**Kick-off: vacuum pump for the chamber packers**

Our packing machines need their own oil-lubricated rotary vane vacuum pump with its electric motor. It sits in the machine's base and empties the chamber before each bag is sealed. We plan 3,000 pumps a year.

**What it must do**
- Empty a 100-litre chamber from atmosphere to 10 mbar in 20 s, twice a minute, over two shifts.
- Reach 1 mbar at a closed, dry inlet.
- Cope with moist food: water vapour must not collect in the oil.
- If the power fails under vacuum, no oil may reach the chamber.
- The exhaust goes into the packing room, so no visible oil mist.

**What it must fit**
- Bay: 800 long, 460 wide, 330 mm high, everything included.
- Mass with oil: 85 kg at most, since the bay floor is thin and fitters lift the pump in with a small hoist.
- Suction hose: G1¼ male stud end, 20 mm long, coming from above. Exhaust hose: G1¼ male.
- Floor plate: M8 screws from below. We drill the plate to suit the pump.
- Supply: three-phase, 380 V, 50 Hz. The packer's contactor and overload relay are set for a 2.2 kW, 5 A motor.
- Room temperature: 12 to 40 °C.

**Service**
- Oil and filters are changed on site with hand tools.
- Vanes must be replaceable with the motor in place.

**Cost**
- Factory cost €1,000 at most, motor included. Show me where the layout saves money, not only the purchasing.

Processes and suppliers are open. Please come back with a layout, the reasons for it, and an honest list of what still has to be tested.

**Design reasoning**

## What 20 seconds asks for

Emptying 100 L from 1,013 to 10 mbar takes V/S × ln(101.3). In 20 s that needs 100 × 4.62 / 20 = 23 L/s, or 83 m³/h on average. Leakage costs some speed at low pressure, so I design for 100 m³/h.

Other load cases:
- **Torque:** 2,200 W / 150.8 rad/s = 14.6 N m at 1,440 rpm.
- **Tank:** the mist filters are changed at 0.4 bar of back pressure, so the tank and its covers carry 0.4 bar.
- **Rotor:** with 1.4 bar on one side and vacuum on the other, 0.14 × 116 × 156 = 2,530 N, half to each bearing.
- **Heat:** nearly all the shaft power, up to 2.2 kW, leaves in the cooling air.

## Fitting pump, motor and tank into the bay

| Question | Taken | Rejected, and why |
|---|---|---|
| Drive | Motor in line, through a jaw coupling | Belt: adds pulleys, a guard and side pull on the rotor. Rotor on the motor's own shaft: a standard motor's bearing play would sit in a 0.05 mm gap |
| Speed | 4-pole, 1,440 rpm; tips at 150.8 × 0.078 = 11.8 m/s | 2-pole: tips at 24 m/s |
| Separator tank | Behind the cylinder | In line: the drive line takes 725 of 800 mm. On top: 99 mm is left over the cylinder, and the hose needs it |
| Oil circulation | Tank pressure against cell vacuum | Gear pump: one more drive and seal, against the €1,000 |
| Oil cooling | Finned coil round the coupling housing, in the air of both fans | Separate radiator: only 75 mm of length and 48 mm of width are left |

The cylinder is the frame. It carries the end plates, coupling housing, motor and tank, so no base frame is needed.

## A gap of 0.05 mm that must stay

The bore is Ø136 × 156, the rotor Ø115.9, and their axes lie 10 apart. That leaves 68 − 10 − 57.95 = 0.05 mm at the closest point. Three vanes make cells of about 2,470 mm² × 156 = 385 cm³. Three cells a turn at 1,440 rpm give 99.8 m³/h.

An aluminium cylinder would save mass. From 20 to 80 °C, though, it would outgrow the steel rotor by 156 × 12 × 10⁻⁶ × 60 = 0.11 mm and nearly double the end play of 0.12. Cylinder and plates are therefore iron.

Machining alone would make the 0.05 gap expensive. Instead the plates shift on their bolts until the rotor nips a 0.05 foil. The pin holes are then reamed through plate and cylinder together.

The vanes are loose laminate, 47 wide, and about 22 of that stands out at full reach. Speed and oil push them out, so they need no springs. A well in each plate joins the holes along the slot roots, so a sinking vane passes its oil to the rising ones.

## Keeping oil out of the chamber, and water out of the oil

A disc under the inlet shuts when the pump stops. Its spring gives 72,000 × 0.5⁴ / (8 × 20.5³ × 7) × 12.1 = 0.11 N. Disc and rubber facing weigh about 0.07 N. The difference over the Ø41 seat is some 0.3 mbar, which matters against a target of 1 mbar; that is why the disc is turned thin and its stem is hollow. A lift of 9 opens π × 41 × 9 = 1,160 mm², more than the Ø34 throat.

A Ø1.5 bleed beside the exhaust reeds lets tank air fill the stage after a stop, before much oil can follow.

For wet work, a hand valve admits air into the compressing cell, so that vapour leaves before it condenses.

## Getting the mist out of the exhaust

Gas lifts three reed tongues, 0.3 thick. They roll onto a stop of radius 110, which limits bending to 193,000 × 0.3 / 220 = 263 MPa. In the tank the gas turns under a baffle, rises through wire mesh and passes two Ø72 × 250 filters. At 0.4 bar each filter is pushed off its Ø36 spigot with 41 N, so a leaf spring holds it with 120 N. A float valve returns the oil that the filters catch.

## Pieces, materials and processes

At 3,000 a year permanent moulds pay for the aluminium castings. Pressure die casting is out for the tank, whose chambers need a sand core. Iron walls of the same thickness would weigh 2.7 times as much.

| Pieces | Material | Process | What it asks of the shape |
|---|---|---|---|
| Cylinder, end plates | Cast iron | Sand cast, machined, ground or honed | Draft; 3 mm stock on machined faces |
| Rotor | Steel C45 | Forged, turned, slotted, ground | Straight slots, open at both ends |
| Shaft sleeves | 100Cr6 | Turned, hardened, ground | Plain rings |
| Vanes | G10 laminate, heat-resistant grade | Milled | Length and thickness ±0.05 |
| Tank, covers, inlet housing and flange, coupling housing, float valve body | Aluminium A356 | Gravity die cast, machined | Draft; 1.5 mm stock |
| Fan | PA6-GF30 | Injection moulded | Parting that steps at each blade |
| Cowl, fan guard | Steel DC01 | Drawn, pierced | Rounded bends; slots 6 wide |
| Reed | Stainless spring steel 301 | Laser cut, polished | Flat, smooth edges |
| Cooler | S355 tube, DC01 strip | Wound, bent, brazed | 44 mm of bare tube for clamps |
| Saddle, clamps | S355 | Flat bar, milled | Seats reached from one side |
| Coupling hubs, spider | 6061-T6, polyurethane | Turned and milled; moulded | Chamfered jaws, crowned legs |

**Bought:** the IEC 100L B14 motor, needle bearings 35 × 47 × 17, seals, filters, mesh, ballast valve, fittings, feet and screws. A catalogue motor serves the cost target.

## Assembly, from the rotor outward

1. Press the sleeves on the rotor, and bearings and seals into the plates.
2. Fit drive plate, rotor, vanes and fan plate; set the gap, ream and pin.
3. Fit reeds, inlet parts, ballast valve and fan guard.
4. Fit coupling, housing, the loose cooler and the motor. Push the cooler toward the pump, which opens the housing's windows, and tighten the motor's nuts through them.
5. Draw the cooler back and fit the feed pipes. Bolt on the tank, make up the cooler's union, then screw down its saddle and fit the return pipe.
6. Fit exhaust filters and cover, fan, cowl, feet and oil filter; fill and run.

## Check against the brief

- **100 L in 20 s:** 16.7 s at full displacement, without leakage. To be tested.
- **Two cycles a minute over two shifts, 12 to 40 °C:** to be tested for oil temperature.
- **1 mbar:** 0.5 expected. To be tested.
- **Water vapour, power failure, visible mist:** each has its device. All to be tested.
- **Bay:** met, 725 × 412 × 299 in 800 × 460 × 330.
- **85 kg:** met on an estimate of 73 kg with oil; the first pump must be weighed. The hoist hooks into an M10 eye on the tank and pulls it sideways, while a plain eye bolt is meant for a pull along its thread. A dropped pump could crush a fitter, so this eye turns into the pull and is rated for 300 kg sideways. The hook pulls 22.5 off the tank and levers 720 × 22.5 / 12.5 = 1,300 N out of the aluminium thread. That thread is 20 long and, at 100 MPa in shear, strips at about π × 10 × 20 / 2 × 100 = 31,000 N. The lift is to be tested too.
- **Hoses and floor:** met. The inlet thread is 22 deep for the 20 mm stud end; both ports are G1¼, and all three feet take M8.
- **Supply:** the motor matches 380 V, 2.2 kW, 5 A. Shaft power is estimated at 2.0 kW at worst, 2.15 with spent filters. That is a thin margin, to be tested.
- **Service:** met with hand tools only if the bay opens at the fan end and behind the tank, where the drain plug is, or the pump is slid out. An exhaust filter, drawn out, stands 151 past the cowl, and the bay leaves 75 at most. Can the packer's base have a removable panel at both places? Vanes come out at the fan end, after cowl, fan, guard, oil pipe and end plate.
- **€1,000:** not costed, so not shown. Quotes for castings, machining and bought parts must settle it before release. The missing oil pump and base frame, the standard motor and the gap set by foil serve it.

Weak spots:
- Oil stops flowing above about 800 mbar at the inlet. A cycle spends 100 / 27.7 × ln(1,013/800) = 0.85 s there, but the pump must not run for long with its inlet open. Does the packer shut the suction line whenever the chamber stands open? Until you answer, this point is open.
- The oil feed has no shut-off valve. An estimated 70 cm³ follows into the stage after a stop. Whether vanes and reeds survive a restart on that oil has still to be worked out; if they don't, the feed needs such a valve.
- Vanes pass at 3 × 24 = 72 Hz, and some cooler modes are estimated at 69 to 75 Hz. The first pump must show whether the tube stays quiet. A tube that shakes there can crack and spill hot oil, so before release the loops must be held so that no mode lies near 72 Hz. That need is missed so far: the saddle holds each loop only at the back. A second hold, at the front, has to be worked out and its modes calculated. The fins leave no bare tube there, and the banjo's bolt needs its way past the first loop.
- Changing the motor or spider means draining the oil and undoing the cooler.

One change needed before release is not yet in the model: the hold on the cooler's loops that keeps their modes away from 72 Hz.

design.py (build123d, millimetres) builds the pieces and their assembly, and ends with product, the parts list, where each made piece names the folder of its shop programs. Its other words: bodies: what moves as one, the first standing still; joins: how the copies of a body hold; joints: a tree, each at 0 in the pose drawn; holds_by: the pair that keeps a setting, or hand, or load; stops: copies that meet at the end of a range; followers: pushed along until they touch; springs: their two ends; order: each copy with the way it comes from, and how far; show: about six seconds of the product at work; limbs: a latch, tab or flap that bends as part of its piece; yearly: how many are made in a year; spec: the ratings, loads, sizes and flows of such a product; drives: what moves each axis; harnesses: wires and cables with their ends, holds and runs, cut to length; fills: oil, gas, sand, potting or vacuum in a vessel, not drawn; tolerances: datums, sizes and fits that matter, by piece. Part 1 of 5:

FILE: design.py
"""Oil-lubricated rotary vane vacuum pump, 100 m3/h, with its 2.2 kW flange motor.

x runs along the shaft from the middle of the cylinder toward the motor. Angles about the shaft count from +y toward +z, the way it turns.
"""
from math import atan2, cos, degrees, hypot, radians, sin, sqrt, tan

from build123d import *


AXIS_Z = 138
DRAFT, CAST_R = 1, 3
SAND_STOCK, DIE_STOCK = 3, 1.5  # on the faces that are machined
SPOT_D, SPOT_DEPTH, SMALL_SPOT_D, SMALL_SPOT_DEPTH = 20, 1.6, 12, 1
DRILL_POINT, HSS_POINT, TAP_RUN_OUT = 140, 118, 3  # degrees; pitches of core hole under a thread
THREAD_RELIEF = 1.6  # pitches, in width and off the diameter
GASKET_T, WASHER_T, PLATE_WASHER_T, LOCK_WASHER_T = 1, 1, 1.6, 0.8
SEAL_RING_T, GLASS_RING_T = 1.5, 2  # DIN 7603 A
PITCH = {4: 0.7, 5: 0.8, 6: 1, 8: 1.25, 10: 1.5}
CLEAR = {4: 4.5, 5: 5.5, 6: 6.6, 8: 9}
PORT_THREAD, PORT_CORE = (41.91, 2.309), 39.25  # ISO 228 G1 1/4
GLASS_THREAD, GLASS_THREAD_L = (26.44, 1.814), 12  # ISO 228 G3/4
FILTER_THREAD = (19.05, 1.588)  # 3/4-16 UNF
PLUG_THREAD, PLUG_THREAD_L = (20, 1.5), 14  # DIN 910
OIL_THREAD, OIL_THREAD_L = (10, 1), 10
UNION_THREAD = (14, 1.5)
STUD_END_L = {10: 8, 14: 12}  # of the unions, DIN 3852
CORD, GROOVE_W, GROOVE_DEPTH = 2, 2.7, 1.5  # O-rings squeezed 25%

# Cylinder; its own origin is the middle of the bore
BORE_D, CYL_L = 136, 156  # bore
OFFSET = (-8, -6)  # of the bore from the shaft: 10 in all
BORE_Y, BORE_Z = OFFSET[0], AXIS_Z + OFFSET[1]
CYL_END = CYL_L / 2
BARREL_R = 82
FIN_R, FIN_STEP, FINS = 99, 12.5, 23
FIN_NOSE, FIN_FLANK, FIN_FILLET, FIN_SKIN = 3.3, 4, 2.5, 0.3  # tip radius on the parting, degrees, root radius, step down to the joint's rim
SEAM_W, SEAM_H = 1.6, 0.4  # of the mould's parting, over the crests of the fins
FIN_ANGLES = [180 + FIN_STEP * (k - FINS // 2) for k in range(FINS)]
FIN_END = [(66, FIN_R), (71.5, 94), (74.5, BARREL_R + 1.5), (CYL_END + 1, BARREL_R - 1)]  # length, radius
BOLT_R, BOLT_ANGLES, PIN_ANGLES, BOLT_DEPTH = 80, (42.5, 135, 235, 305), (0, 180), 22
BOLT_BOSS_D, PIN_BOSS_D, PIN_D, PIN_L, PIN_DEPTH = 18, 14, 6, 35, 14
PIN_GROUND, PIN_SEAT, PIN_SLIP = 6.01, 6, 6.02  # m6; H7 in the cylinder and F7 in the plate, reamed together once the rotor's gap is set
PIN_REAMED, PIN_THREAD = 16, (4, 6)  # the thread draws the pin
PAD_H, PAD_SIZE = 99, (80, 90)
NUMBER_PAD_R, NUMBER_PAD_ANGLES, FOOT_BOSS_W, BOSS_L = 101.5, (161, 180), 25, 20
PORT_D, PORT_ANGLES, PORT_DEPTH, PORT_W = 46, (68, 150), 7, 52
CHEST_H, CHEST_SIZE, CHEST_WALL, CHEST_R, SEAT_SIZE, SEAT_R = -2, (96, 68), 6, 8, (91, 63), 8.5
SEAT_V, FLANGE_V, FLANGE_T, FLANGE_SIZE, FLANGE_R = 86, 130, 14, (128, 122), 6
NUT_LEDGE, LEDGE_W, TANK_STUD_OUT = CHEST_SIZE[1] / 2 + CHEST_WALL, 16, 10  # the ledge leaves 11 round each stud, for washer and ring spanner
FLANGE_BOLTS = [(x, h) for x in (-54, 54) for h in (-51, 51)]
OUTLET_XS, OUTLET_D, OUTLET_H, OUTLET_DEPTH = (-25, 0, 25), 18, 16, 26
OUTLET_LEAD_ANGLES, OUTLET_LEAD_DEPTH = (-6, 14), 4  # the rotor passes close by the outlets: this pocket leads the gas to them from where the cell is wider
BLEED_X, BLEED_STEPS = -41, [(4, 14), (1.5, 22)]  # beside the reed: after a stop the tank's air fills the stage in 4 s, before 70 cm3 of oil can follow
REED_H, REED_T, REED_W, REED_FOOT, REED_ROOT, REED_TIP, REED_THREAD_L = -24, 0.3, 23, 7, 6, 52, 10
STOP_T, STOP_KNEE, STOP_CURVE, REED_LIFT = 2, 14, 110, 9  # the last in degrees
BALLAST_X, BALLAST_V, BALLAST_H, BALLAST_JET_H = 40, 76, 44, -22
AIR_WAY_D, AIR_JET_L, AIR_PLUG_L, BALLAST_CORE_L, SPRING_SEAT = 5, 25, 8, 15, (6.5, 17)
CHEST_Z, SEAT_Y, FLANGE_Y, REED_Z = BORE_Z + CHEST_H, BORE_Y + SEAT_V, BORE_Y + FLANGE_V, BORE_Z + REED_H

# Rotor and vanes: three cells of 385 cm3 give 100 m3/h at 1440 rpm
RPM = 1440
ROTOR_D, END_PLAY = 115.9, 0.12  # the plates shift on their bolts to set the gap of 0.05 to the bore
ROTOR_END = CYL_END - END_PLAY / 2
JOURNAL_D, PRESS, SLEEVE_D, SLEEVE_L = 30, 0.03, 35, 44
RACE_D, NEEDLE_BORE = 34.98, 35.03  # the press fit swells the race by 0.026, to 35 k5; the needles enclose 35 F6
LEAD_IN, RELIEF, SLEEVE_CHAMFER, END_CHAMFER, CENTRE_D = (1.5, 0.5), (4.2, 0.3), 0.8, 1, 6.7  # (length, depth); centre DIN 332 A
SHAFT_D, FAN_SHAFT_D, SLIP = 28, 24, 0.02
VANE_T, VANE_W, VANE_L, VANE_PLAY, VANE_NOSE, SLOT_OFFSET, SLOT_FLOOR = 5, 47, 155.8, 0.1, 4, 24, 3
VANE_LIMIT = 0.05  # plus or minus, on length and thickness: a hot vane still slides between the plates and in its slot
ROOT_D, ROOT_AT = 10, 1  # a hole along the root of each slot leads the oil under the vane to both ends
VANE_HOME = ROOT_AT - sqrt(ROOT_D**2 - (VANE_T - VANE_PLAY) ** 2) / 2 + VANE_W
VANE_ANGLES = (0, 120, 240)
KEY_W, KEY_H, KEY_L, KEY_SUNK, KEY_ROOM, FAN_KEY_L = 8, 7, 28, 4, 3.3, 22  # DIN 6885 A

# End plates; lengths count from the inner face
PLATE_T, HUB_D, HUB_L, HUB_CORE, SPIGOT_D, SPIGOT_PLAY, POST_L = 17, 74, 43, 32, 70, 0.12, 39
BOLT_SEAT = PLATE_T - SPOT_DEPTH
BEARING_D, BEARING_W, BEARING_AT = 47, 17, 8  # RNA 4906
SEAL_D, SEAL_W, SEAL_PRESS = 52, 8, 0.2  # bore H8 of DIN 3760, with a shoulder that keeps the seal off the oil feed
SEAL_AT = HUB_L - SEAL_W
BEARING_SEAT, BEARING_CLIP_D, BEARING_CLIP_T, CLIP_PLAY = 46.98, 49.5, 1.75, 0.1  # N6, and a DIN 472 groove
FEED_AT, FEED_V, FEED_H, FEED_BOSS_W = 31, 67, 3, 21
FAN_FEED_FACE, OIL_PORT_DEPTH, OIL_WAY_SLANT, OIL_WAY_D, OIL_WAY_L, OIL_JET_L = 48, 15, 26, 5, 33, 49  # the slant in degrees
NUT_ROOM_AT, NUT_ROOM_DEPTH = 9.5, 6  # the oil boss is cut away under the banjo's nut
JET_D, SLEEVE_HOLE, PLATE_RING = 3, 38, 140
WELL_D, WELL_DEPTH = 68, 4  # joins the roots of the slots: a sinking vane passes its oil to the rising ones with 0.3 bar
CHANNEL_W, CHANNEL_DEPTH, CHANNEL_TO, CHANNEL_ANGLE = 3, 1, 60, 280  # opens into a cell just as it is shut off from the inlet
POST_R, POST_D, POST_ANGLES, POST_THREAD_L = 47, 28, (90, 210, 330), 18
ARM_FROM, ARM_W, ARM_THREAD_L = 9, 14, 10
FEED_X = CYL_END + FEED_AT
HUB_BORE = [(HUB_L, SEAL_D / 2 + LEAD_IN[1]), (HUB_L - END_CHAMFER, SEAL_D / 2), (SEAL_AT, SEAL_D / 2), (SEAL_AT, BEARING_SEAT / 2 + LEAD_IN[1]),
            (SEAL_AT - END_CHAMFER, BEARING_SEAT / 2), (BEARING_AT, BEARING_SEAT / 2), (BEARING_AT, SLEEVE_HOLE / 2), (0, SLEEVE_HOLE / 2)]
SPIGOT_R = (SPIGOT_D - SPIGOT_PLAY) / 2
PLATE_SPIGOT = [(HUB_L, SPIGOT_R - 0.5), (HUB_L - 0.5, SPIGOT_R), (POST_L, SPIGOT_R)]

# Inlet
INLET_Z = BORE_Z + PAD_H
INLET_D, INLET_H, INLET_EDGE_D, INLET_EDGE_R, FLUTE_W = 88, 33, 89.5, 3, 8.4
INLET_BORE, INLET_FLOOR, INLET_RING, BRIDGE_W, GUIDE_D, GUIDE_FOOT_D = 60, 6, 65, 7, 10, 23
INLET_SCREWS, INLET_THREAD_L = [(x, y) for x in (-30, 30) for y in (-30, 30)], 12
CAP_W, CAP_H, CAP_LEDGE, NECK_D, NECK_H = 76, 25, 17, 56, 35
PORT_L, PORT_RUN_OUT = 22, 4.5  # takes the stud end of ISO 1179, 20 long
THROAT_D, SCREEN_D, SCREEN_AT, SCREEN_T = 34, 38, 4, 1
CONE_D, CONE_TOP_D, CONE_H, GAUZE_T = 32, 16, 25, 0.5  # of the screen
CLIP_D, CLIP_T, CLIP_W = 39.2, 1.5, 2.3  # snap ring SB 38 and its groove
DISC_D, DISC_T, FACING_T, FACING_BORE, STEM_D, STEM_L, STEM_PLAY, DISC_LIFT = 46, 0.8, 0.8, 34, 6, 23, 0.1, 9
DISC_LIP_D, DISC_LIP_T, DISC_DISH_D = 36, 0.8, 32.4  # a thin ring holds the facing
DISC_HUB_D, DISC_HUB_T, GUIDE_STEP, STEM_BORE = 19, 0.8, 2, (4.2, 21)  # the hub and a step on the guide centre the spring
VALVE_SEAT_D, VALVE_SEAT_DEPTH = 41, 1.5
RETURN_H, RETURN_FACE = 16, 46
CAP_Z = INLET_Z + INLET_H
DISC_Z = CAP_Z - FACING_T - DISC_T
GUIDE_H = DISC_Z - DISC_HUB_T - DISC_LIFT - INLET_Z
# The spring shuts the valve with 0.11 N against the weight of disc and facing; they are so light that it still opens at 0.3 mbar
INLET_SPRING = {"wire": 0.5, "outer": 21, "active_coils": 7, "free_length": 37.5, "fitted_length": round(DISC_Z - INLET_Z - INLET_FLOOR, 1)}

# Gas ballast
STAND_L, CHECK_BALL_D, CHECK_BORE, CHECK_SEAT, STAND_BORE, STAND_SUNK = 63, 6, 8, 8, 4, 12
STAND_D, STAND_FLATS, STAND_HEX_L, STAND_THREADS, STAND_STEP = 12, 17, 36, (11, 6.5), 28  # the hexagon rises over the cylinder's ribs, for a socket
COCK_W, LEVER_L, LEVER_ANGLE = 16, 23, 22
COCK_H, COCK_THREAD_L = 13, 7
BALLAST_Y, BALLAST_Z = BORE_Y + BALLAST_V, BORE_Z + BALLAST_H
STAND_Z = BALLAST_Z + SEAL_RING_T
COCK_Z = STAND_Z + STAND_L + COCK_H
CHECK_BALL_Z = STAND_Z + CHECK_SEAT - sqrt(CHECK_BALL_D**2 - STAND_BORE**2) / 2
BALL_LIFT, BALL_STOP_D, BALL_STOP_FOOT, BALL_STOP_WAY, BALL_STOP_VENTS = 2, 4.6, (6.3, 1), (3, 12), (2.5, (5, 10))  # pairs: diameter, length or heights
BALL_STOP_Z = BALLAST_Z - SPRING_SEAT[1]
BALL_STOP_L = round(CHECK_BALL_Z - CHECK_BALL_D / 2 - BALL_LIFT - BALL_STOP_Z, 2)
BALLAST_SPRING_Z = BALL_STOP_Z + BALL_STOP_FOOT[1]
BALLAST_SPRING = {"wire": 0.4, "outer": 6, "active_coils": 10, "free_length": 24.5, "fitted_length": 21.8}

# Pump fan and cowl
COWL_X, COWL_L, COWL_R, COWL_T = -82, 94, 116, 1
COWL_ROWS = [(0, COWL_R), (19, COWL_R), (25, 113), (83, 110), (86, 103), (COWL_L, 101), (COWL_L, 0)]  # depth, radius
COWL_BENDS = (5, 5, 4, 3, 4)
COWL_SCREW_AT, COWL_HOLE, COWL_ANGLES = 12, 6, (25, 145, 265)
GRILLE, GRILLE_W = [(20, 28, 54), (40, 59, 92)], 6  # slots, from and to radius
GUARD_X, GUARD_L, GUARD_T, GUARD_PLAY = -87, 17, 1, 0.8
GUARD_R = COWL_R - COWL_T - GUARD_PLAY / 2
GUARD_BEND, GUARD_HOLE, GUARD_NOTCH, GUARD_SLOTS = 5, 116, 20, (48, 66, 107)  # slots, from and to radius
GUARD_ROWS = [(0, GUARD_R), (-GUARD_L, GUARD_R), (-GUARD_L, 0)]
ARM_R, ARM_CHAMFER = GUARD_R - GUARD_T, 1.5
FAN_X, FAN_D, FAN_L, FAN_HUB_D, FAN_WALL, FAN_WASHER_D, FAN_WASHER_T = -124, 204, 30, 84, 3, 40, 2
BLADE_ANGLES, BLADE_XS, BLADE_BEVEL, BLADE_LAND = range(30, 360, 60), (-2.5, -27), 2, 0.8
BLADE_ROWS = [(34, 13, 3.6), (FAN_D / 2, 28, 2.2)]  # radius, half width, thickness along the shaft
SHUT_OFF = 4  # degrees that the steps of the mould's parting lean, and the hub's steps with them
FAN_CLIP_D, FAN_CLIP_T, FAN_CLIP_LAND, FAN_PLAY = 22.9, 1.2, 3.6, 0.2  # DIN 471 groove
FAN_END = FAN_X - FAN_L
FAN_CLIP_X = FAN_END - FAN_WASHER_T - FAN_PLAY
FAN_TIP = FAN_CLIP_X - FAN_CLIP_T - FAN_CLIP_LAND

# Coupling and its housing
LANTERN_X, LANTERN_L, LANTERN_WALL, LANTERN_BASE = CYL_END + POST_L, 130, 5, 10
WINDOW_FROM, WINDOW_TO, WINDOW_W, LANTERN_NECK_R, LANTERN_NECK_L = 61, 96, 58, 56, 6
LANTERN_RIM, SCREW_SEAT_D, NUT_SEAT_X, NUT_SEAT_D, NUT_SEAT_R, FLANGE_STUD_OUT = 10, 15, 97, 56, 46, 43
NICHE_W, NICHE_FLOOR, NICHE_TO = 24, 57, 31  # behind the cooler's first loop: the banjo's bolt draws back into it
BAND_X, BAND_STEP = 99, 1.5  # the raised band at the motor's end
MOTOR_X = LANTERN_X + LANTERN_L
B14_D, B14_CIRCLE, B14_ANGLES, B14_SPIGOT, MOTOR_SHAFT_L = 160, 130, (45, 135, 225, 315), 110, 60  # IEC 60072 B14, frame 100
COUPLING_D, COUPLING_L, COUPLING_GAP, JAW_L, JAWS, JAW_BORE, COLLAR_D, SET_SCREW_AT = 65, 35, 20, 18, 3, 34, 54, 21
HUB_FLANGE_T, HUB_FILLET, HUB_CHAMFER, SPIDER_W, SPIDER_BORE = 7, 1.5, 1, 19, 22
JAW_R, JAW_CHAMFER, SPIDER_CROWN = 2, 1.5, 3  # the crown in degrees
MOTOR_HUB_X = MOTOR_X - MOTOR_SHAFT_L
PUMP_HUB_X = MOTOR_HUB_X - COUPLING_GAP
HUB_SHOULDER = PUMP_HUB_X - COUPLING_L
KEYSEATS = [(PUMP_HUB_X - COUPLING_L / 2, SHAFT_D, KEY_L), (FAN_X - FAN_L / 2, FAN_SHAFT_D, FAN_KEY_L)]

# Motor; lengths count from the face of its flange, heights from its axis
FRAME_FROM, FRAME_TO, FRAME_R, RIB_R, RIB_T = 11.5, 205, 80, 96, 2.4
RIB_OFFSETS, MOUNT_XS = (13, 24, 35, 46, 56), (77, 138)
RIB_ROWS = [(201, 76), (201, 89), (180, RIB_R), (36, RIB_R), (21, 88), (17, 76)]  # length, radius
QUARTERS = (0, 90, 180, 270)
TIE_R, LUG_L, CHEEK_L, CHEEK_T, CHEEK_SPAN = 88, 12.5, 11, 4.5, 20
STATOR_D, STATOR_BORE, STACK_FROM, STACK_TO, COIL_HEAD, COIL_HEAD_R, SLOTS = 150, 96, 55, 165, 28, 69, 36
MOTOR_BEARING_XS = (5, 205)  # 6206
HOOD_FROM, HOOD_TO, HOOD_R, HOOD_BAND_R, HOOD_SCREW_X = 190, 302, 97, 99, 217
BOX_X, BOX_W, BOX_FLOOR, BOX_FROM, BOX_TO, LID_H, LID_SCREW = 60, 94, 84, 100, 132, 11, 43
BOX_CORNER, GLAND_STEP, GLAND_H, GLAND_FACE = 7, 20.5, 117, 52
BOX_WALL, STUD_XS, STUD_Y, BOARD_SIZE, BOARD_TOP, TERMINAL_NUT_T, LINK_T, LUG_T = 3, (54, 70, 86), 10, (48, 32), 106, 3.2, 1, 0.8
EARTH_AT, BOND_AT, LID_EARTH_AT, PROTECTOR_SIZE, STRIP_SIZE, STRIP_PITCH = (92, -31), (92, 31), (88, 33), (8, 16, 4), (12, 16, 12), 8
LEAD_X = STACK_FROM - COIL_HEAD + 9
PLATE_X, PLATE_SIZE, MOTOR_EYE_X, MOTOR_FOOT_X, MOTOR_FOOT_H = 110, (77, 42), 131, 109, 109

# Separator tank, in the product's frame
TANK_FROM, TANK_TO = -65, 310
TANK_WALL, END_WALL, THREAD_WALL = 5, 6, 4.5
TANK_FRONT, TANK_BACK, TANK_TOP, TANK_EAVE, TANK_WAIST, ROOF_BEVEL, ROOF_RISE = 112, 292, 291, 279, 204, 10, 3
SUMP_FRONT, SUMP_BACK, SUMP_Z, SUMP_FALL, SHELF_Z = 128, 240, 22, 2, 186
TANK_Y, SUMP_Y, SUMP_TOP, TANK_PARTING = (TANK_FRONT + TANK_BACK) / 2, (SUMP_FRONT + SUMP_BACK) / 2, SHELF_Z - TANK_WALL, SUMP_BACK - CAST_R
TANK_RIB_X, TANK_RIB_STEP, TANK_RIBS, TANK_RIB_ZS, TANK_RIB_W, TANK_RIB_H = -20.5, 25.5, 12, (219, 271), 8, 4
EYE_X, BADGE_X, EYE_Z, EYE_FACE, EYE_BOSS_D, EYE_BOLT_L = 144, 234.5, 276, 104, 26, 20  # the bolt's length is twice its size, for a thread in aluminium
FILTER_YS, FILTER_Z, FILTER_D, FILTER_L, FILTER_SPIGOT, BULKHEAD_X, BULKHEAD_T = (163, 241), 232, 72, 250, 36, 206, 10
RAIL_SPAN, RAIL_PLAY, RAIL_DRAIN = 38, 0.5, 6  # two rails lead each filter to its bore; oil drains round their ends
FLOAT_THROAT, FLOAT_ROOF = (56, 26), 8  # between the rails, down to the float
MOUTH_SIZE, HATCH_Z, HATCH_SIZE, HATCH_R, HATCH_PROUD = (153, 75), 108.5, (82, 145), 8, 1.5
GLASS_AT, DRAIN_AT, BACK_BOSS = (220, 74), (270, 38.5), 8
BACK_PORTS = [(GLASS_AT, 40, GLASS_THREAD), (DRAIN_AT, 29, PLUG_THREAD)]  # place, boss, thread
CLAMP_LUGS, CLAMP_LUG_D, CLAMP_LUG_T = [(x, TANK_PARTING, SUMP_Z - 9) for x in (-30, 235)], 16, 6  # hold the casting on the mill, and are thin enough to freeze with the floor
HATCH_X, TANK_PAD_Y, TANK_PAD_CUT = TANK_TO + HATCH_PROUD, FLANGE_Y + GASKET_T, [size + 2 * DIE_STOCK for size in FLANGE_SIZE]
COVER_X, SERVICE_X = TANK_FROM - GASKET_T, HATCH_X + GASKET_T

# Exhaust cover and the springs of the filters
COVER_T, COVER_RIM, COVER_R, COVER_SEAT, COVER_SEAT_D = 15, 7, 12, 13.5, 16
COVER_LAND, OUTLET_BOSS_D, OUTLET_L, OUTLET_PROUD = 9, 54, 16, 4
COVER_OUTLINE = [(-90, -28), (-64, -54), (64, -54), (90, -28), (90, 54), (-90, 54)]  # about the outlet
COVER_SCREWS = [(-81, 43), (0, 46), (81, 43), (67, -39), (0, -46), (-67, -39)]
GRIP_D, GRIP_W, GRIP_DEPTH, GRIP_COLLAR = 58, 14, 10, 2  # in the filter's tail
LEAF_W, LEAF_TIP_W, LEAF_T, LEAF_FLAT, LEAF_LEG, LEAF_BEND, LEAF_ANGLE, LEAF_PRELOAD = 30, 18, 1, 16, 34.5, 6, 5, 5.5  # the last two in degrees
LEAF_HOLE, LEAF_NUT_D, LEAF_NUT_H, LEAF_SCREW_L = 8.7, 11.1, 5.1, 12  # rivet bush M6

# Service cover and baffle
SERVICE_SIZE, SERVICE_T = (112, 171), 8
SERVICE_SCREWS = [(y, z) for y in (-49, 49) for z in (-72, 0, 72)]
SPIN_ON_Z, SPIN_ON_SEAT, SPIN_ON_D, SPIN_ON_L, SUMP_PORT, SUMP_PORT_D = 66, 43, 76, 93, 22, 8
NIPPLE_SEAT, NIPPLE_IN, NIPPLE_OUT, NIPPLE_COLLAR, NIPPLE_FLATS, NIPPLE_BORE, NIPPLE_WELL = 38, 10, 21, 4, 22, 12, 18
GALLERY_AT, GALLERY_FACE, GALLERY_W, GALLERY_D, UNION_SEAT_D, UNION_DEPTHS = 25, 48, 25, 7, 30, (12, 16)  # a socket goes over the union, clear of the plate
FILLER_AT, FILLER_Z, FILLER_SEAT_D, FILLER_DEPTH = 26, 146, 28, 14
TRAY_Z, TRAY_L, TRAY_W, TRAY_T, TRAY_SLOTS, TRAY_STEP, TRAY_SCREW = 156, 92, 66, 1.5, 7, 11, (25, -12)
TRAY_FLANGE, TRAY_RELIEF, TRAY_SEAM, TRAY_SLOT, TRAY_THREAD_L = 17, 4, 0.4, (50, 7), 10
MESH_H = HATCH_Z + HATCH_SIZE[1] / 2 - TRAY_Z
TRAY_LIP, RISER_SIZE = MESH_H - 1, (68, 46)  # the lips rise to the sump's roof, and the pad lies 10 and more over the rim of its opening

# Float valve; places count from the middle of its mounting face
FLOAT_Y, FLOAT_Z, FLOAT_BORE, FLOAT_RING, FLOAT_SCREW = 204, 150, 36, 39, 27
FLOAT_FLANGE, FLOAT_FLANGE_T, FLOAT_SPIGOT_D, FLOAT_SPIGOT, FLOAT_PORT_DEPTHS = (68, 50), 5, 35.8, 10, (9.5, 12)
FLOAT_JET, FLOAT_SEAT, NOZZLE_D, NOZZLE_LAND, FLOAT_PIVOT = 1.2, (15, -8), 5, 2, (17, 2)  # the float lifts with 6.9 N mm, suction holds it with 4.4 at most
FORK_GAP, FORK_W, FLOAT_PIN_D, FLOAT_PIN_SEAT, FLOAT_PIN_HOLE = 9, 21, 3, 2.98, 3.2
FLOAT_D, FLOAT_FROM, FLOAT_TO, FLOAT_WALL, FLOAT_SWING, FLOAT_PAD_D, FLOAT_PAD_T = 28, 14, 62, 1, 12, 7, 2
PAD_NECK_D, PAD_BARB_D, PAD_BARB_L = 3, 4.2, 3
ROCKER_W, ROCKER_T, HEEL_Z, FLOAT_CAP_T, FLOAT_LIP = 8, 2.4, 9, 1.2, 2
TOE_Z, PAD_Z = -FLOAT_PIVOT[1] - FLOAT_D / 2, FLOAT_SEAT[1] - FLOAT_PIVOT[1]
HEEL_X = (FLOAT_SPIGOT - FLOAT_PIVOT[0] + ROCKER_T / 2 + HEEL_Z * sin(radians(FLOAT_SWING))) / cos(radians(FLOAT_SWING))

# Feet
FOOT_D, FOOT_H, PUMP_FOOT_D, PUMP_FOOT_H, FOOT_STUD, MOTOR_STUD = 30, 15, 25, 20, 12, 26
SPACER_H, SPACER_CHAMFER = AXIS_Z - MOTOR_FOOT_H - FOOT_H, 0.6
TANK_FOOT, FOOT_THREAD_L, OUTRIGGER_ROOT, OUTRIGGER_TOP = (122, 278), 14, 10, 82

# Oil cooler and pipes
COIL_X, COIL_R, COIL_PITCH, LOOPS = 134, 103.5, 30, 4
COIL_TUBE, FEED_TUBE, RETURN_TUBE, TUBE_WALL = 12, 8, 6, 1.5  # the wall, and the tube under the fins
PIPE_BEND = 2.5  # diameters
COIL_FIN_W, COIL_FIN_T, COIL_FIN_PLAY = 5, 0.6, 0.1  # strip on edge; the braze fills the play
COIL_FIN_TURNS = 60  # to a length of strip, which covers a quarter loop: the bender's stock is 6 m long
COIL_Z, COIL_REAR_R = AXIS_Z - COIL_R, hypot(COIL_R, COIL_PITCH / 2)
COIL_FIN_R, COIL_FIN_STEP = (COIL_TUBE + COIL_FIN_PLAY + COIL_FIN_W) / 2, 90 / COIL_FIN_TURNS
REAR_FIN_TURNS = 52  # these strips stop short, and leave 44 of bare tube at the back of each loop
# Two twin clamps hold the bare tube in a saddle, whose foot lies beside the loops, open to a spanner. Places count from the shaft
CLAMP_L, CLAMP_W, CLAMP_T, CLAMP_GAP = 50, 20, 12, 1
SADDLE_Y, SADDLE_W, SADDLE_T, SADDLE_FOOT_X, SADDLE_FOOT_T, SADDLE_PAD_L, SADDLE_SCREW = 89, 30, 15, 229, 7, 14, 8
CLAMP_Y = SADDLE_Y + SADDLE_T + CLAMP_GAP
CLAMP_XS = [COIL_X + COIL_PITCH * k for k in range(0, LOOPS, 2)]
SADDLE_XS, SADDLE_STEP = (CLAMP_XS[0] - CLAMP_L / 2, SADDLE_FOOT_X + SADDLE_PAD_L / 2), CLAMP_XS[-1] + CLAMP_L / 2
CLAMP_SKEW = degrees(atan2(COIL_PITCH / 2, COIL_R))
FAN_PIPE_Y, PIPE_UNION_Y, PIPE_UNION_ARM, TEE_SPAN = 22, -5, 15, 10
TEE_Y, TEE_FLATS, TEE_HEX_L, TEE_L, TEE_WAYS, BRAZE_PLAY, TAIL_Y, TAIL_BEND = 46, 22, 15, 24, (11, 13.5), 0.1, 82, 24
TEE_THREAD, TEE_CONE_D, TEE_CONE, TEE_SOCKET, TEE_NUT_L = (16, 1), 13.5, 24, 6, 12.5  # cutting-ring end of series LL for tube 12; the cone in degrees
NUT_FLATS = {6: 11, 8: 13, 12: 19}  # by tube
SOCKET, UNION_L, BANJO_W, BANJO_L = 8, 21, 12, 20
BANJO_MID = WASHER_T + BANJO_W / 2
FAN_FEED_ANGLE = degrees(atan2(-COIL_R, FAN_PIPE_Y))

X, Y, Z = Vector(1, 0, 0), Vector(0, 1, 0), Vector(0, 0, 1)
O = Vector(0, 0, 0)
ADD, CUT = Mode.ADD, Mode.SUBTRACT
STANDING = (Align.CENTER, Align.CENTER, Align.MIN)
SIDES = (1, -1)  # drive end, fan end


# ---------------------------------------------------------------- features

def polar(r, angle):
    return r * cos(radians(angle)), r * sin(radians(angle))


def around(x, r, angle):
    """A point at a radius and an angle about the x axis."""
    return Vector(x, *polar(r, angle))


def facing(at, way, x=None):
    """The place whose z points along way."""
    return Plane(origin=at, x_dir=x, z_dir=way).location


def boss(places, way, d, length, draft=0, mode=ADD):
    """Round bosses; with draft, d holds at the top."""
    with Locations(*[facing(p, way) for p in places]):
        if draft:
            Cone(d / 2 + length * tan(radians(draft)), d / 2, length, align=STANDING, mode=mode)
        else:
            Cylinder(d / 2, length, align=STANDING, mode=mode)


def drill(places, way, d, depth):
    boss(places, way, d, depth, mode=CUT)


def stepped_hole(places, way, steps, mode=CUT, point=DRILL_POINT):
    """Blind holes of (diameter, depth) steps, the last ending in the drill's point."""
    tops = [0, *(depth for _, depth in steps)]
    wall = [corner for top, (d, depth) in zip(tops, steps) for corner in ((top, d / 2), (depth, d / 2))]
    with BuildPart(mode=Mode.PRIVATE) as hole:
        turned([(0, 0), *wall, (tops[-1] + wall[-1][1] / tan(radians(point / 2)), 0)])
    add([facing(p, way) * hole.part for p in places], mode=mode)


def core_hole(d, pitch):
    return round(d - pitch + 0.01, 1)


def tap(places, way, d, depth, mode=CUT):
    """Blind coarse threads."""
    stepped_hole(places, way, [(d, depth), (core_hole(d, PITCH[d]), depth + TAP_RUN_OUT * PITCH[d])], mode)


def block(xs, ys, zs, r=0, mode=ADD):
    with BuildPart(mode=Mode.PRIVATE) as lump:
        with Locations((sum(xs) / 2, sum(ys) / 2, sum(zs) / 2)):
            Box(*(abs(b - a) for a, b in (xs, ys, zs)))
        if r:
            fillet(lump.edges(), r)
    add(lump.part, mode=mode)


def pad(plane, at, size, r, amount, draft=0, turn=0, mode=ADD):
    """A rectangle with round corners, or a slot, raised from a plane."""
    with BuildSketch(plane) as outline:
        with Locations(at):
            if 2 * r >= size[1]:
                SlotOverall(*size, rotation=turn)
            elif r:
                RectangleRounded(*size, r, rotation=turn)
            else:
                Rectangle(*size, rotation=turn)
    raise_up(outline.sketch, plane, amount, draft, mode)


def prism(plane, corners, amount, r=0, draft=0, mode=ADD):
    with BuildSketch(plane) as outline:
        Polygon(*corners, align=None)
        if r:
            fillet(outline.vertices(), r)
    raise_up(outline.sketch, plane, amount, draft, mode)


def raise_up(sketch, plane, amount, taper=0, mode=ADD):
    """Extrudes an outline from its plane, and drafts the sides."""
    way = plane.z_dir * (1 if amount > 0 else -1)
    with BuildPart(mode=Mode.PRIVATE) as raised:
        extrude(sketch, abs(amount), dir=way)
        if taper:
            draft(raised.faces().sort_by(Axis(O, way))[1:-1], Plane(plane.origin, z_dir=way), taper)
    add(raised.part, mode=mode)


def blend(outline, r):
    """Rounds every corner of the sketch that is being built."""
    ends = [(edge @ t, edge % t) for edge in outline.edges() for t in (0, 1)]
    corners = [p for p, u in ends for q, v in ends if (p - q).length < 0.001 and u.cross(v).length > 0.05]
    fillet([v for v in outline.vertices() if any((Vector(v) - p).length < 0.001 for p in corners)], r)


def edges_at(piece, axis, at):
    """The edges that lie in the plane across an axis."""
    return ShapeList(e for e in piece.edges() if all(abs((e @ t).dot(axis) - at) < 0.001 for t in (0, 0.3, 0.7)))


def cast_on(piece, feature, r=2, mode=ADD):
    """Adds a feature to the part that is being built, or takes it away, and fillets the edges where the two meet."""
    before = piece.part
    add(feature, mode=mode)
    fillet(new_edges(before, feature, combined=piece.part), r)


def turned(profile, axis=Axis.Z, rounds=(), mode=ADD):
    """Revolves (length, radius) corners about X or Z; rounds are (corner's number, radius)."""
    plane = Plane.XY if axis == Axis.X else Plane.ZX
    with BuildSketch(plane) as section:
        Polygon(*profile, align=None)
        for k, r in rounds:
            fillet(section.vertices().sort_by_distance((*profile[k], 0))[0], r)
    revolve(section.sketch, axis, mode=mode)


def ring(plane, at, inner, outer, amount, mode=ADD):
    with BuildSketch(plane) as outline:
        with Locations(at):
            Circle(outer / 2)
            Circle(inner / 2, mode=CUT)
    extrude(outline.sketch, amount, mode=mode)


def sector_outline(plane, radii, angles, r=0):
    steps = (angles[0], sum(angles) / 2, angles[1])
    with BuildSketch(plane) as outline:
        with BuildLine():
            for radius in radii:
                ThreePointArc(*[polar(radius, a) for a in steps])
            for a in angles:
                Line(*[polar(radius, a) for radius in radii])
        make_face()
        if r:
            fillet(outline.vertices(), r)
    return outline.sketch


def sector(plane, radii, angles, amount, r=0, draft=0, mode=ADD):
    raise_up(sector_outline(plane, radii, angles, r), plane, amount, draft, mode)


def hexagon(at, way, flats, length, mode=ADD, corner=None):
    """A hexagon with chamfered corners, or a plain socket."""
    edge = min(0.07 * flats, length / 4)
    with BuildPart(mode=Mode.PRIVATE) as bar:
        with BuildSketch():
            RegularPolygon(flats / 2, 6, major_radius=False)
        extrude(amount=length)
        if mode == ADD:
            turned([(0, 0), (0, 0.48 * flats), (edge, 0.6 * flats), (length - edge, 0.6 * flats), (length, 0.48 * flats), (length, 0)], mode=Mode.INTERSECT)
    add(facing(at, way, corner) * bar.part, mode=mode)


def threaded_end(size, tip, shoulder):
    """An outside thread as (length, radius) corners, from its chamfered tip."""
    r, edge = size[0] / 2, round(0.7 * size[1], 1)
    return [(tip, r - edge), (tip + (edge if shoulder > tip else -edge), r), (shoulder, r)]


def hexagon_face(flats, at, way):
    """The chamfer of 30 degrees on a hexagon that lies along way from this face."""
    return [(at, 0.48 * flats), (at + way * 0.07 * flats, 0.6 * flats)]


def from_hexagon_bar(flats, lower, upper):
    with BuildSketch(Plane.XY.offset(lower[0][0])) as section:
        RegularPolygon(flats / 2, 6, major_radius=False)
    extrude(section.sketch, upper[0][0] - lower[0][0])
    turned([(lower[0][0], 0), *lower, *reversed(upper), (upper[0][0], 0)], mode=Mode.INTERSECT)


def relief(size):
    return round(THREAD_RELIEF * size[1], 1)


def thread_relief(size, shoulder, way):
    ring(Plane.XY.offset(shoulder), (0, 0), size[0] - relief(size), size[0] + 1, way * relief(size), CUT)


def about_shaft(shape, angles, mode=ADD):
    add([Rot(a, 0, 0) * shape for a in angles], mode=mode)


def plain_ring(inner, outer, length):
    with BuildPart() as piece:
        ring(Plane.XY, (0, 0), inner, outer, length)
    return piece.part


def coil_spring(spring):
    return plain_ring(spring["outer"] - 2 * spring["wire"], spring["outer"], spring["fitted_length"])


def tube_along(path, d):
    with BuildPart() as tube:
        with BuildSketch(Plane(origin=path @ 0, z_dir=path % 0)):
            Circle(d / 2)
            Circle(d / 2 - TUBE_WALL, mode=CUT)
        sweep(path=path)
    return tube.part


def pipe_path(corners, d):
    with BuildLine() as path:
        FilletPolyline(*corners, radius=PIPE_BEND * d)
    return path.wire()


def bent_pipe(corners, d):
    return tube_along(pipe_path(corners, d), d)


# ---------------------------------------------------------------- pump unit

CYLINDER_FOOT = Vector(0, -BORE_Y, PUMP_FOOT_H - BORE_Z)
BALLAST_PORT, AIR_JET = Vector(BALLAST_X, BALLAST_V, BALLAST_H), Vector(BALLAST_X, SEAT_V, BALLAST_JET_H)
AIR_WAY_L, BLEED = BALLAST_H - BALLAST_JET_H + 2, Vector(BLEED_X, SEAT_V, OUTLET_H)
DRIVE_MOUTH, FAN_MOUTH = Vector(FEED_AT - BANJO_MID, -FEED_V, FEED_H), around(-FEED_AT, FAN_FEED_FACE, FAN_FEED_ANGLE)
OIL_WAY, FAN_PORT_WAY = (-Y).rotate(Axis.Z, -OIL_WAY_SLANT), around(0, 1, FAN_FEED_ANGLE)
NUT_ROOM = DRIVE_MOUTH - Vector(NUT_ROOM_DEPTH, 0, NUT_ROOM_AT + SPOT_D / 2)
OIL_WAY_START = Vector(FEED_AT, -BEARING_D / 2, FEED_H) - OIL_WAY * OIL_WAY_D / 2


def joint_outline(plane, at, grow, fins=()):
    """The barrel with its bosses for bolts and pins, and with fins at these angles."""
    with BuildSketch(mode=Mode.PRIVATE) as fin:
        with BuildLine():
            tip = CenterArc((FIN_R - FIN_NOSE, 0), FIN_NOSE, FIN_FLANK - 90, 180 - 2 * FIN_FLANK)
            Polyline(tip @ 1, *[tip @ t + (tip % t) * (side * (FIN_R - BARREL_R)) for t, side in zip((1, 0), SIDES)], tip @ 0)
        make_face()
    with BuildSketch(plane) as outline:
        with Locations(at):
            Circle(BARREL_R + grow)
            for angles, d in ((BOLT_ANGLES, BOLT_BOSS_D), (PIN_ANGLES, PIN_BOSS_D)):
                with Locations(*[Location(polar(BOLT_R, a), a + 180) for a in angles]):
                    Circle(d / 2 + grow)
        if fins:
            add([Rot(0, 0, a) * fin.sketch for a in fins])
        blend(outline, FIN_FILLET if fins else CAST_R)
    return outline.sketch


def barrel_lug(corners, length, r):
    """Half of a pad on the barrel: its (y, z) corners, drawn from the parting, with rounded edges."""
    with BuildPart() as lug:
        prism(Plane.YZ, corners, length / 2, r + 1.5, DRAFT)
        fillet(edges_at(lug, X, length / 2), r)
    return lug.part


def cylinder_casting():
    """The outside as cast: grey iron, parted across its middle and drawn along the bore."""
    grow, half, top = CYL_END * tan(radians(DRAFT)), PAD_SIZE[1] / 2, PAD_H + SAND_STOCK
    back, face = FLANGE_V - FLANGE_T - SAND_STOCK, FLANGE_V + SAND_STOCK + 1
    rear_fin, front_fin, eaves = FIN_ANGLES[2], FIN_ANGLES[6], PAD_H - 13
    floor, roof = (CHEST_H - side * (NUT_LEDGE + SAND_STOCK) for side in SIDES)
    inlet = [polar(BORE_D / 2, rear_fin), polar(BARREL_R + 6, rear_fin), (half, eaves), (half, top), (-half, top), (-half, eaves), polar(BORE_D / 2, front_fin)]
    number = [polar(r, a) for side, a in zip(SIDES, NUMBER_PAD_ANGLES) for r in (BORE_D / 2, NUMBER_PAD_R)[::side]]
    foot = [(CYLINDER_FOOT.Y + side * FOOT_BOSS_W / 2, z) for side in SIDES for z in (CYLINDER_FOOT.Z - SAND_STOCK, -BORE_D / 2)[::side]]
    # valve chest with the pad of the ballast valve, and tank flange
    chest = [(half, floor), (FLANGE_V, floor), (FLANGE_V, roof), (BALLAST_V + 24, roof), (BALLAST_V + 14, BALLAST_H + SAND_STOCK), (half, BALLAST_H + SAND_STOCK)]
    with BuildPart() as flange:
        pad(Plane.YZ, ((back + face) / 2, CHEST_H), (face - back, FLANGE_SIZE[1] + 2), 0, FLANGE_SIZE[0] / 2, DRAFT)
        fillet(flange.edges().group_by(Axis.X)[-1].filter_by(Axis.Y), FLANGE_R)
    with BuildPart() as casting:
        raise_up(joint_outline(Plane.YZ, (0, 0), grow + FIN_SKIN, FIN_ANGLES), Plane.YZ, CYL_END + 2, DRAFT)
        turned([(0, 0), (0, 2 * FIN_R), *FIN_END, (FIN_END[-1][0], 0)], Axis.X, [(3, 5), (4, CAST_R)], Mode.INTERSECT)
        raise_up(joint_outline(Plane.YZ, (0, 0), grow), Plane.YZ, CYL_END + SAND_STOCK, DRAFT)
        for corners, length, r in ((inlet, PAD_SIZE[0], CAST_R), (number, BOSS_L, 2), (foot, BOSS_L, 2), (chest, CHEST_SIZE[0] + 2 * CHEST_WALL, CAST_R)):
            cast_on(casting, barrel_lug(corners, length, r))
        cast_on(casting, flange.part)
        boss([around(0, FIN_R - FIN_NOSE, a) for a in FIN_ANGLES], X, 2 * (FIN_NOSE + SEAM_H), SEAM_W / 2, 5 * DRAFT)
        mirror(about=Plane.YZ)
    return casting.part


def cylinder_cores(prints=0):
    # The bore with the inlet port and the leads of inlet and outlets, and the valve chest
    with BuildPart() as bore:
        for angles, depth in ((PORT_ANGLES, PORT_DEPTH), (OUTLET_LEAD_ANGLES, OUTLET_LEAD_DEPTH)):
            sector(Plane.YZ, (BORE_D / 2 - 10, BORE_D / 2 + depth), angles, PORT_W / 2, 5, 2 * DRAFT)
        fillet(edges_at(bore, X, PORT_W / 2), CAST_R)
        boss([O], X, BORE_D - 2 * SAND_STOCK, CYL_END + SAND_STOCK + prints)
        mirror(about=Plane.YZ)
        boss([O], Z, PORT_D, PAD_H + SAND_STOCK + prints)
    with BuildPart() as chest:
        mouth = Plane.XZ.offset(-FLANGE_V)
        pad(mouth, (0, CHEST_H), CHEST_SIZE, CHEST_R, FLANGE_V - SEAT_V - SAND_STOCK, 1.5 * DRAFT)
        fillet(chest.edges().group_by(Axis.Y)[0], CAST_R)
        pad(mouth, (0, CHEST_H), CHEST_SIZE, CHEST_R, -SAND_STOCK - 1 - prints)
    return [bore.part, chest.part]


def make_cylinder():
    with BuildPart() as cylinder:
        add(cylinder_casting())
        add(cylinder_cores(), mode=CUT)
        with BuildPart(mode=CUT):  # bore and faces
            boss([(-CYL_END, 0, 0)], X, BORE_D, CYL_L)
            block((-50, 50), (-50, 50), (PAD_H, PAD_H + 9))
            boss([CYLINDER_FOOT], -Z, 40, 5)
            boss([(0, FLANGE_V, CHEST_H)], Y, 200, 5)
            for side in SIDES:
                boss([X * side * CYL_END], X * side, 2 * FIN_R, 5)
                block((-CYL_END, CYL_END), (FLANGE_V - FLANGE_T - LEDGE_W, FLANGE_V - FLANGE_T), (CHEST_H + side * NUT_LEDGE, side * FIN_R))
        with BuildPart(mode=CUT):  # holes for the plates, the inlet and the foot
            tap([(x, y, PAD_H) for x, y in INLET_SCREWS], -Z, 6, INLET_THREAD_L, ADD)
            tap([CYLINDER_FOOT], Z, 8, FOOT_THREAD_L, ADD)
            for side in SIDES:
                tap([around(side * CYL_END, BOLT_R, a) for a in BOLT_ANGLES], X * -side, 8, BOLT_DEPTH, ADD)
                stepped_hole([around(side * CYL_END, BOLT_R, a) for a in PIN_ANGLES], X * -side, [(PIN_SEAT, PIN_REAMED)], ADD)
        with BuildPart(mode=CUT):  # reed seat, outlets, air bleed and ballast air way
            pad(Plane.XZ.offset(-SEAT_V), (0, CHEST_H), SEAT_SIZE, SEAT_R, -10)
            boss([(x, SEAT_V, OUTLET_H) for x in OUTLET_XS], -Y, OUTLET_D, OUTLET_DEPTH)
            stepped_hole([BLEED], -Y, BLEED_STEPS, ADD)
            tap([(x, SEAT_V, REED_H) for x in OUTLET_XS], -Y, 5, REED_THREAD_L, ADD)
            boss([(x, FLANGE_V, CHEST_H + h) for x, h in FLANGE_BOLTS], -Y, CLEAR[8], FLANGE_T)
            boss([BALLAST_PORT], Z, SPOT_D, 50)
            for d, depth in ((UNION_THREAD[0], STAND_SUNK), (core_hole(*UNION_THREAD), BALLAST_CORE_L), SPRING_SEAT):
                boss([BALLAST_PORT], -Z, d, depth)
            stepped_hole([BALLAST_PORT], -Z, [(AIR_WAY_D, AIR_WAY_L)], ADD)
            stepped_hole([AIR_JET], -Y, [(5, AIR_PLUG_L), (core_hole(5, PITCH[5]), AIR_JET_L)], ADD)
    return cylinder.part


def plate_holes(side, mouth, inward):
    """What is cut in both end plates; side is the way from the inner face outward."""
    way, middle = X * side, Vector(0, *OFFSET)
    bolts = [middle + around(0, BOLT_R, a) for a in BOLT_ANGLES]
    drill([O], -way, 2 * COWL_R, SAND_STOCK)
    drill([way * HUB_L], way, 2 * COWL_R, SAND_STOCK)
    drill(bolts, way, CLEAR[8], PLATE_T)
    drill([p + way * BOLT_SEAT for p in bolts], way, SPOT_D, HUB_L)
    drill([middle + around(0, BOLT_R, a) for a in PIN_ANGLES], way, PIN_SLIP, PLATE_T)
    # seats of bearing, circlip, seal and O-ring
    turned([(side * HUB_L, 0), *[(side * x, r) for x, r in HUB_BORE], (0, 0)], Axis.X, mode=CUT)
    drill([way * (BEARING_AT + BEARING_W)], way, BEARING_CLIP_D, BEARING_CLIP_T + CLIP_PLAY)
    ring(Plane.YZ, OFFSET, PLATE_RING, PLATE_RING + 2 * GROOVE_W, side * GROOVE_DEPTH, CUT)
    # oil port; the well and the channel that wet the rotor's face
    stepped_hole([mouth], inward, [(OIL_THREAD[0], OIL_THREAD_L), (core_hole(*OIL_THREAD), OIL_PORT_DEPTH)])
    drill([O], way, WELL_D, WELL_DEPTH)
    pad(Plane.YZ, polar(CHANNEL_TO / 2, CHANNEL_ANGLE), (CHANNEL_TO + CHANNEL_W, CHANNEL_W), CHANNEL_W / 2, side * CHANNEL_DEPTH, turn=CHANNEL_ANGLE, mode=CUT)


def drive_plate_casting():
    """Parted on the stock of its inner face."""
    inner, outer = Plane.YZ.offset(-SAND_STOCK), Plane.YZ.offset(PLATE_T)
    with BuildPart() as step:  # room for the banjo on the oil boss
        pad(Plane.YZ.offset(DRIVE_MOUTH.X + SPOT_DEPTH), (-FEED_V - 10, FEED_H / 2), (46, 32), 0, HUB_L, -2 * DRAFT)
        fillet(step.edges().group_by(Axis.X)[0], CAST_R)
    with BuildPart() as casting:
        raise_up(joint_outline(inner, OFFSET, 0.1), inner, PLATE_T + SAND_STOCK, 1.5 * DRAFT)
        fillet(edges_at(casting, X, PLATE_T), 1.5)
        with BuildSketch(outer, mode=Mode.PRIVATE) as hub:  # with the posts of the coupling housing, the oil boss and a spare one
            Circle(HUB_D / 2 + 4)
            with Locations(*[Location(polar(POST_R, a), a + 180) for a in POST_ANGLES]):
                Circle(POST_D / 2 + 0.8)
            for angle, reach, width, h in ((180, FEED_V + SPOT_D / 2 - 0.5, FEED_BOSS_W + FEED_H, FEED_H / 2), (140, 58, 13, 0)):
                with Locations(Vector(polar(reach / 2, angle)) + Y * h):
                    RectangleRounded(reach, width, 4, rotation=angle)
            blend(hub, CAST_R + 0.3)
        raise_up(hub.sketch, outer, POST_L + SAND_STOCK - PLATE_T, 2 * DRAFT)
        fillet(casting.faces().filter_by(Axis.X).sort_by(Axis.X)[1].inner_wires()[0].edges(), CAST_R)
        boss([X * POST_L], X, SPIGOT_D + 5, HUB_L + SAND_STOCK - POST_L, 2 * DRAFT)
        fillet(casting.faces().filter_by(Axis.X).sort_by(Axis.X)[-2].inner_wires()[0].edges(), 2)
        add(step.part, mode=CUT)
    return casting.part

def make_drive_end_plate():
    with BuildPart() as plate:
        add(drive_plate_casting())
        turned([*PLATE_SPIGOT, (POST_L, FIN_R), (HUB_L, FIN_R)], Axis.X, mode=CUT)
        block((DRIVE_MOUTH.X, HUB_L), (SPOT_D / 2 - FEED_V, -FIN_R), (-FEED_BOSS_W, FEED_BOSS_W), mode=CUT)
        pad(Plane.YZ.offset(NUT_ROOM.X), (NUT_ROOM.Y, NUT_ROOM.Z - SPOT_D / 2), (2 * SPOT_D, SPOT_D), SPOT_D / 2, HUB_L, turn=90, mode=CUT)
        plate_holes(1, DRIVE_MOUTH, -X)
        # the oil way with its jet, drilled from between bearing and seal
        stepped_hole([OIL_WAY_START], OIL_WAY, [(OIL_WAY_D, OIL_WAY_L)], point=HSS_POINT)
        drill([OIL_WAY_START], OIL_WAY, JET_D, OIL_JET_L)
        tap([around(POST_L, POST_R, a) for a in POST_ANGLES], -X, 8, POST_THREAD_L)
    return plate.part


def fan_plate_casting():
    # Parted on the inner face of the three arms that carry the cowl
    parting = Plane.YZ.offset(-ARM_FROM)
    reach, outline = ARM_R + SAND_STOCK, joint_outline(parting, OFFSET, 0.2)
    with BuildPart() as arm:
        pad(parting, (reach / 2 + 10, 0), (reach - 20, ARM_W), 3, -ARM_W, 2 * DRAFT)
        fillet(edges_at(arm, X, -ARM_FROM - ARM_W), 2)
    with BuildPart() as hub:
        with BuildSketch(parting, mode=Mode.PRIVATE) as foot:
            Circle(HUB_D / 2 - 1.5)
            with Locations(polar((FAN_FEED_FACE + SAND_STOCK) / 2, FAN_FEED_ANGLE)):
                RectangleRounded(FAN_FEED_FACE + SAND_STOCK + 1, FEED_BOSS_W + 5, 4, rotation=FAN_FEED_ANGLE)
            blend(foot, CAST_R + 1)
        raise_up(foot.sketch, parting, ARM_FROM - HUB_L - SAND_STOCK, 2 * DRAFT)
    with BuildPart() as casting:
        raise_up(outline, parting, ARM_FROM - PLATE_T, 1.5 * DRAFT)
        fillet(edges_at(casting, X, -PLATE_T), 1.5)
        for a in COWL_ANGLES:
            cast_on(casting, Rot(a, 0, 0) * arm.part, 2.5)
        cast_on(casting, hub.part)
        raise_up(outline, parting, ARM_FROM + SAND_STOCK, 1.5 * DRAFT)
    return casting.part


def arm_end():
    """The turned end of the arms as (length, radius) corners, from the chamfer that clears the guard's bend."""
    face = -ARM_FROM - ARM_W
    return [(face - 1, ARM_R - ARM_CHAMFER - 1), (face + ARM_CHAMFER, ARM_R), (1 - ARM_FROM, ARM_R)]


def make_fan_end_plate():
    with BuildPart() as plate:
        add(fan_plate_casting())
        turned([*arm_end(), (0, 2 * ARM_R), (arm_end()[0][0], 2 * ARM_R)], Axis.X, mode=CUT)
        drill([FAN_MOUTH], FAN_PORT_WAY, SPOT_D, FIN_R)
        plate_holes(-1, FAN_MOUTH, -FAN_PORT_WAY)
        drill([FAN_MOUTH], -FAN_PORT_WAY, JET_D, FAN_FEED_FACE)
        for a in COWL_ANGLES:
            tap([around(-ARM_FROM - ARM_W / 2, ARM_R, a)], around(0, -1, a), 5, ARM_THREAD_L)
    return plate.part


def keyseat(x, d, length):
    pad(Plane.XY.offset(d / 2 - KEY_SUNK), (x, 0), (length, KEY_W), KEY_W / 2, KEY_H, mode=CUT)


def shaft_end(side, stock=0):
    """One end of the rotor as (length, radius) corners, from its tip to the rim of the body; stock is left for grinding."""
    tip, shoulder, d = (PUMP_HUB_X, HUB_SHOULDER, SHAFT_D) if side > 0 else (-FAN_TIP, -FAN_X, FAN_SHAFT_D)
    end, journal = (d - SLIP) / 2, (JOURNAL_D + PRESS) / 2
    corners = [(tip, end - END_CHAMFER), (tip - END_CHAMFER - stock, end + stock), (shoulder, end + stock), (shoulder, journal - LEAD_IN[1] + stock / 2),
               (shoulder - LEAD_IN[0] * (1 + stock / LEAD_IN[1]), journal + stock), (ROTOR_END + stock, journal + stock), (ROTOR_END + stock, ROTOR_D / 2 + stock)]
    return [(side * x, r) for x, r in corners]


def make_rotor():
    # Forged in one with its shaft; the slots trail, and pass beside the journals
    centre = CENTRE_D * sin(radians(60))
    with BuildPart() as slot:
        block((-CYL_END, CYL_END), (SLOT_FLOOR, ROTOR_D), (SLOT_OFFSET - VANE_T / 2, SLOT_OFFSET + VANE_T / 2))
        boss([(-CYL_END, ROOT_AT, SLOT_OFFSET)], X, ROOT_D, CYL_L)
    with BuildPart() as rotor:
        turned([(FAN_TIP + centre, 0), (FAN_TIP, CENTRE_D / 2), *shaft_end(-1), *reversed(shaft_end(1)), (PUMP_HUB_X, CENTRE_D / 2), (PUMP_HUB_X - centre, 0)], Axis.X)
        for side in SIDES:
            ring(Plane.YZ.offset(side * ROTOR_END), (0, 0), JOURNAL_D - 2 * RELIEF[1], SLEEVE_D, side * RELIEF[0], CUT)
        about_shaft(slot.part, VANE_ANGLES, CUT)
        for seat in KEYSEATS:
            keyseat(*seat)
        ring(Plane.YZ.offset(FAN_CLIP_X - FAN_CLIP_T), (0, 0), FAN_CLIP_D, JOURNAL_D, FAN_CLIP_T + CLIP_PLAY, CUT)
    return rotor.part


def vane_reach(angle):
    """How far along its slot a vane's tip lies when it touches the bore."""
    c, s = polar(1, angle)
    along, across = OFFSET[0] * c + OFFSET[1] * s, OFFSET[1] * c - OFFSET[0] * s
    nose_at = SLOT_OFFSET + (VANE_T - VANE_PLAY) / 2 - VANE_NOSE
    return along + sqrt((BORE_D / 2 - VANE_NOSE - SLIP) ** 2 - (nose_at - across) ** 2) + VANE_NOSE
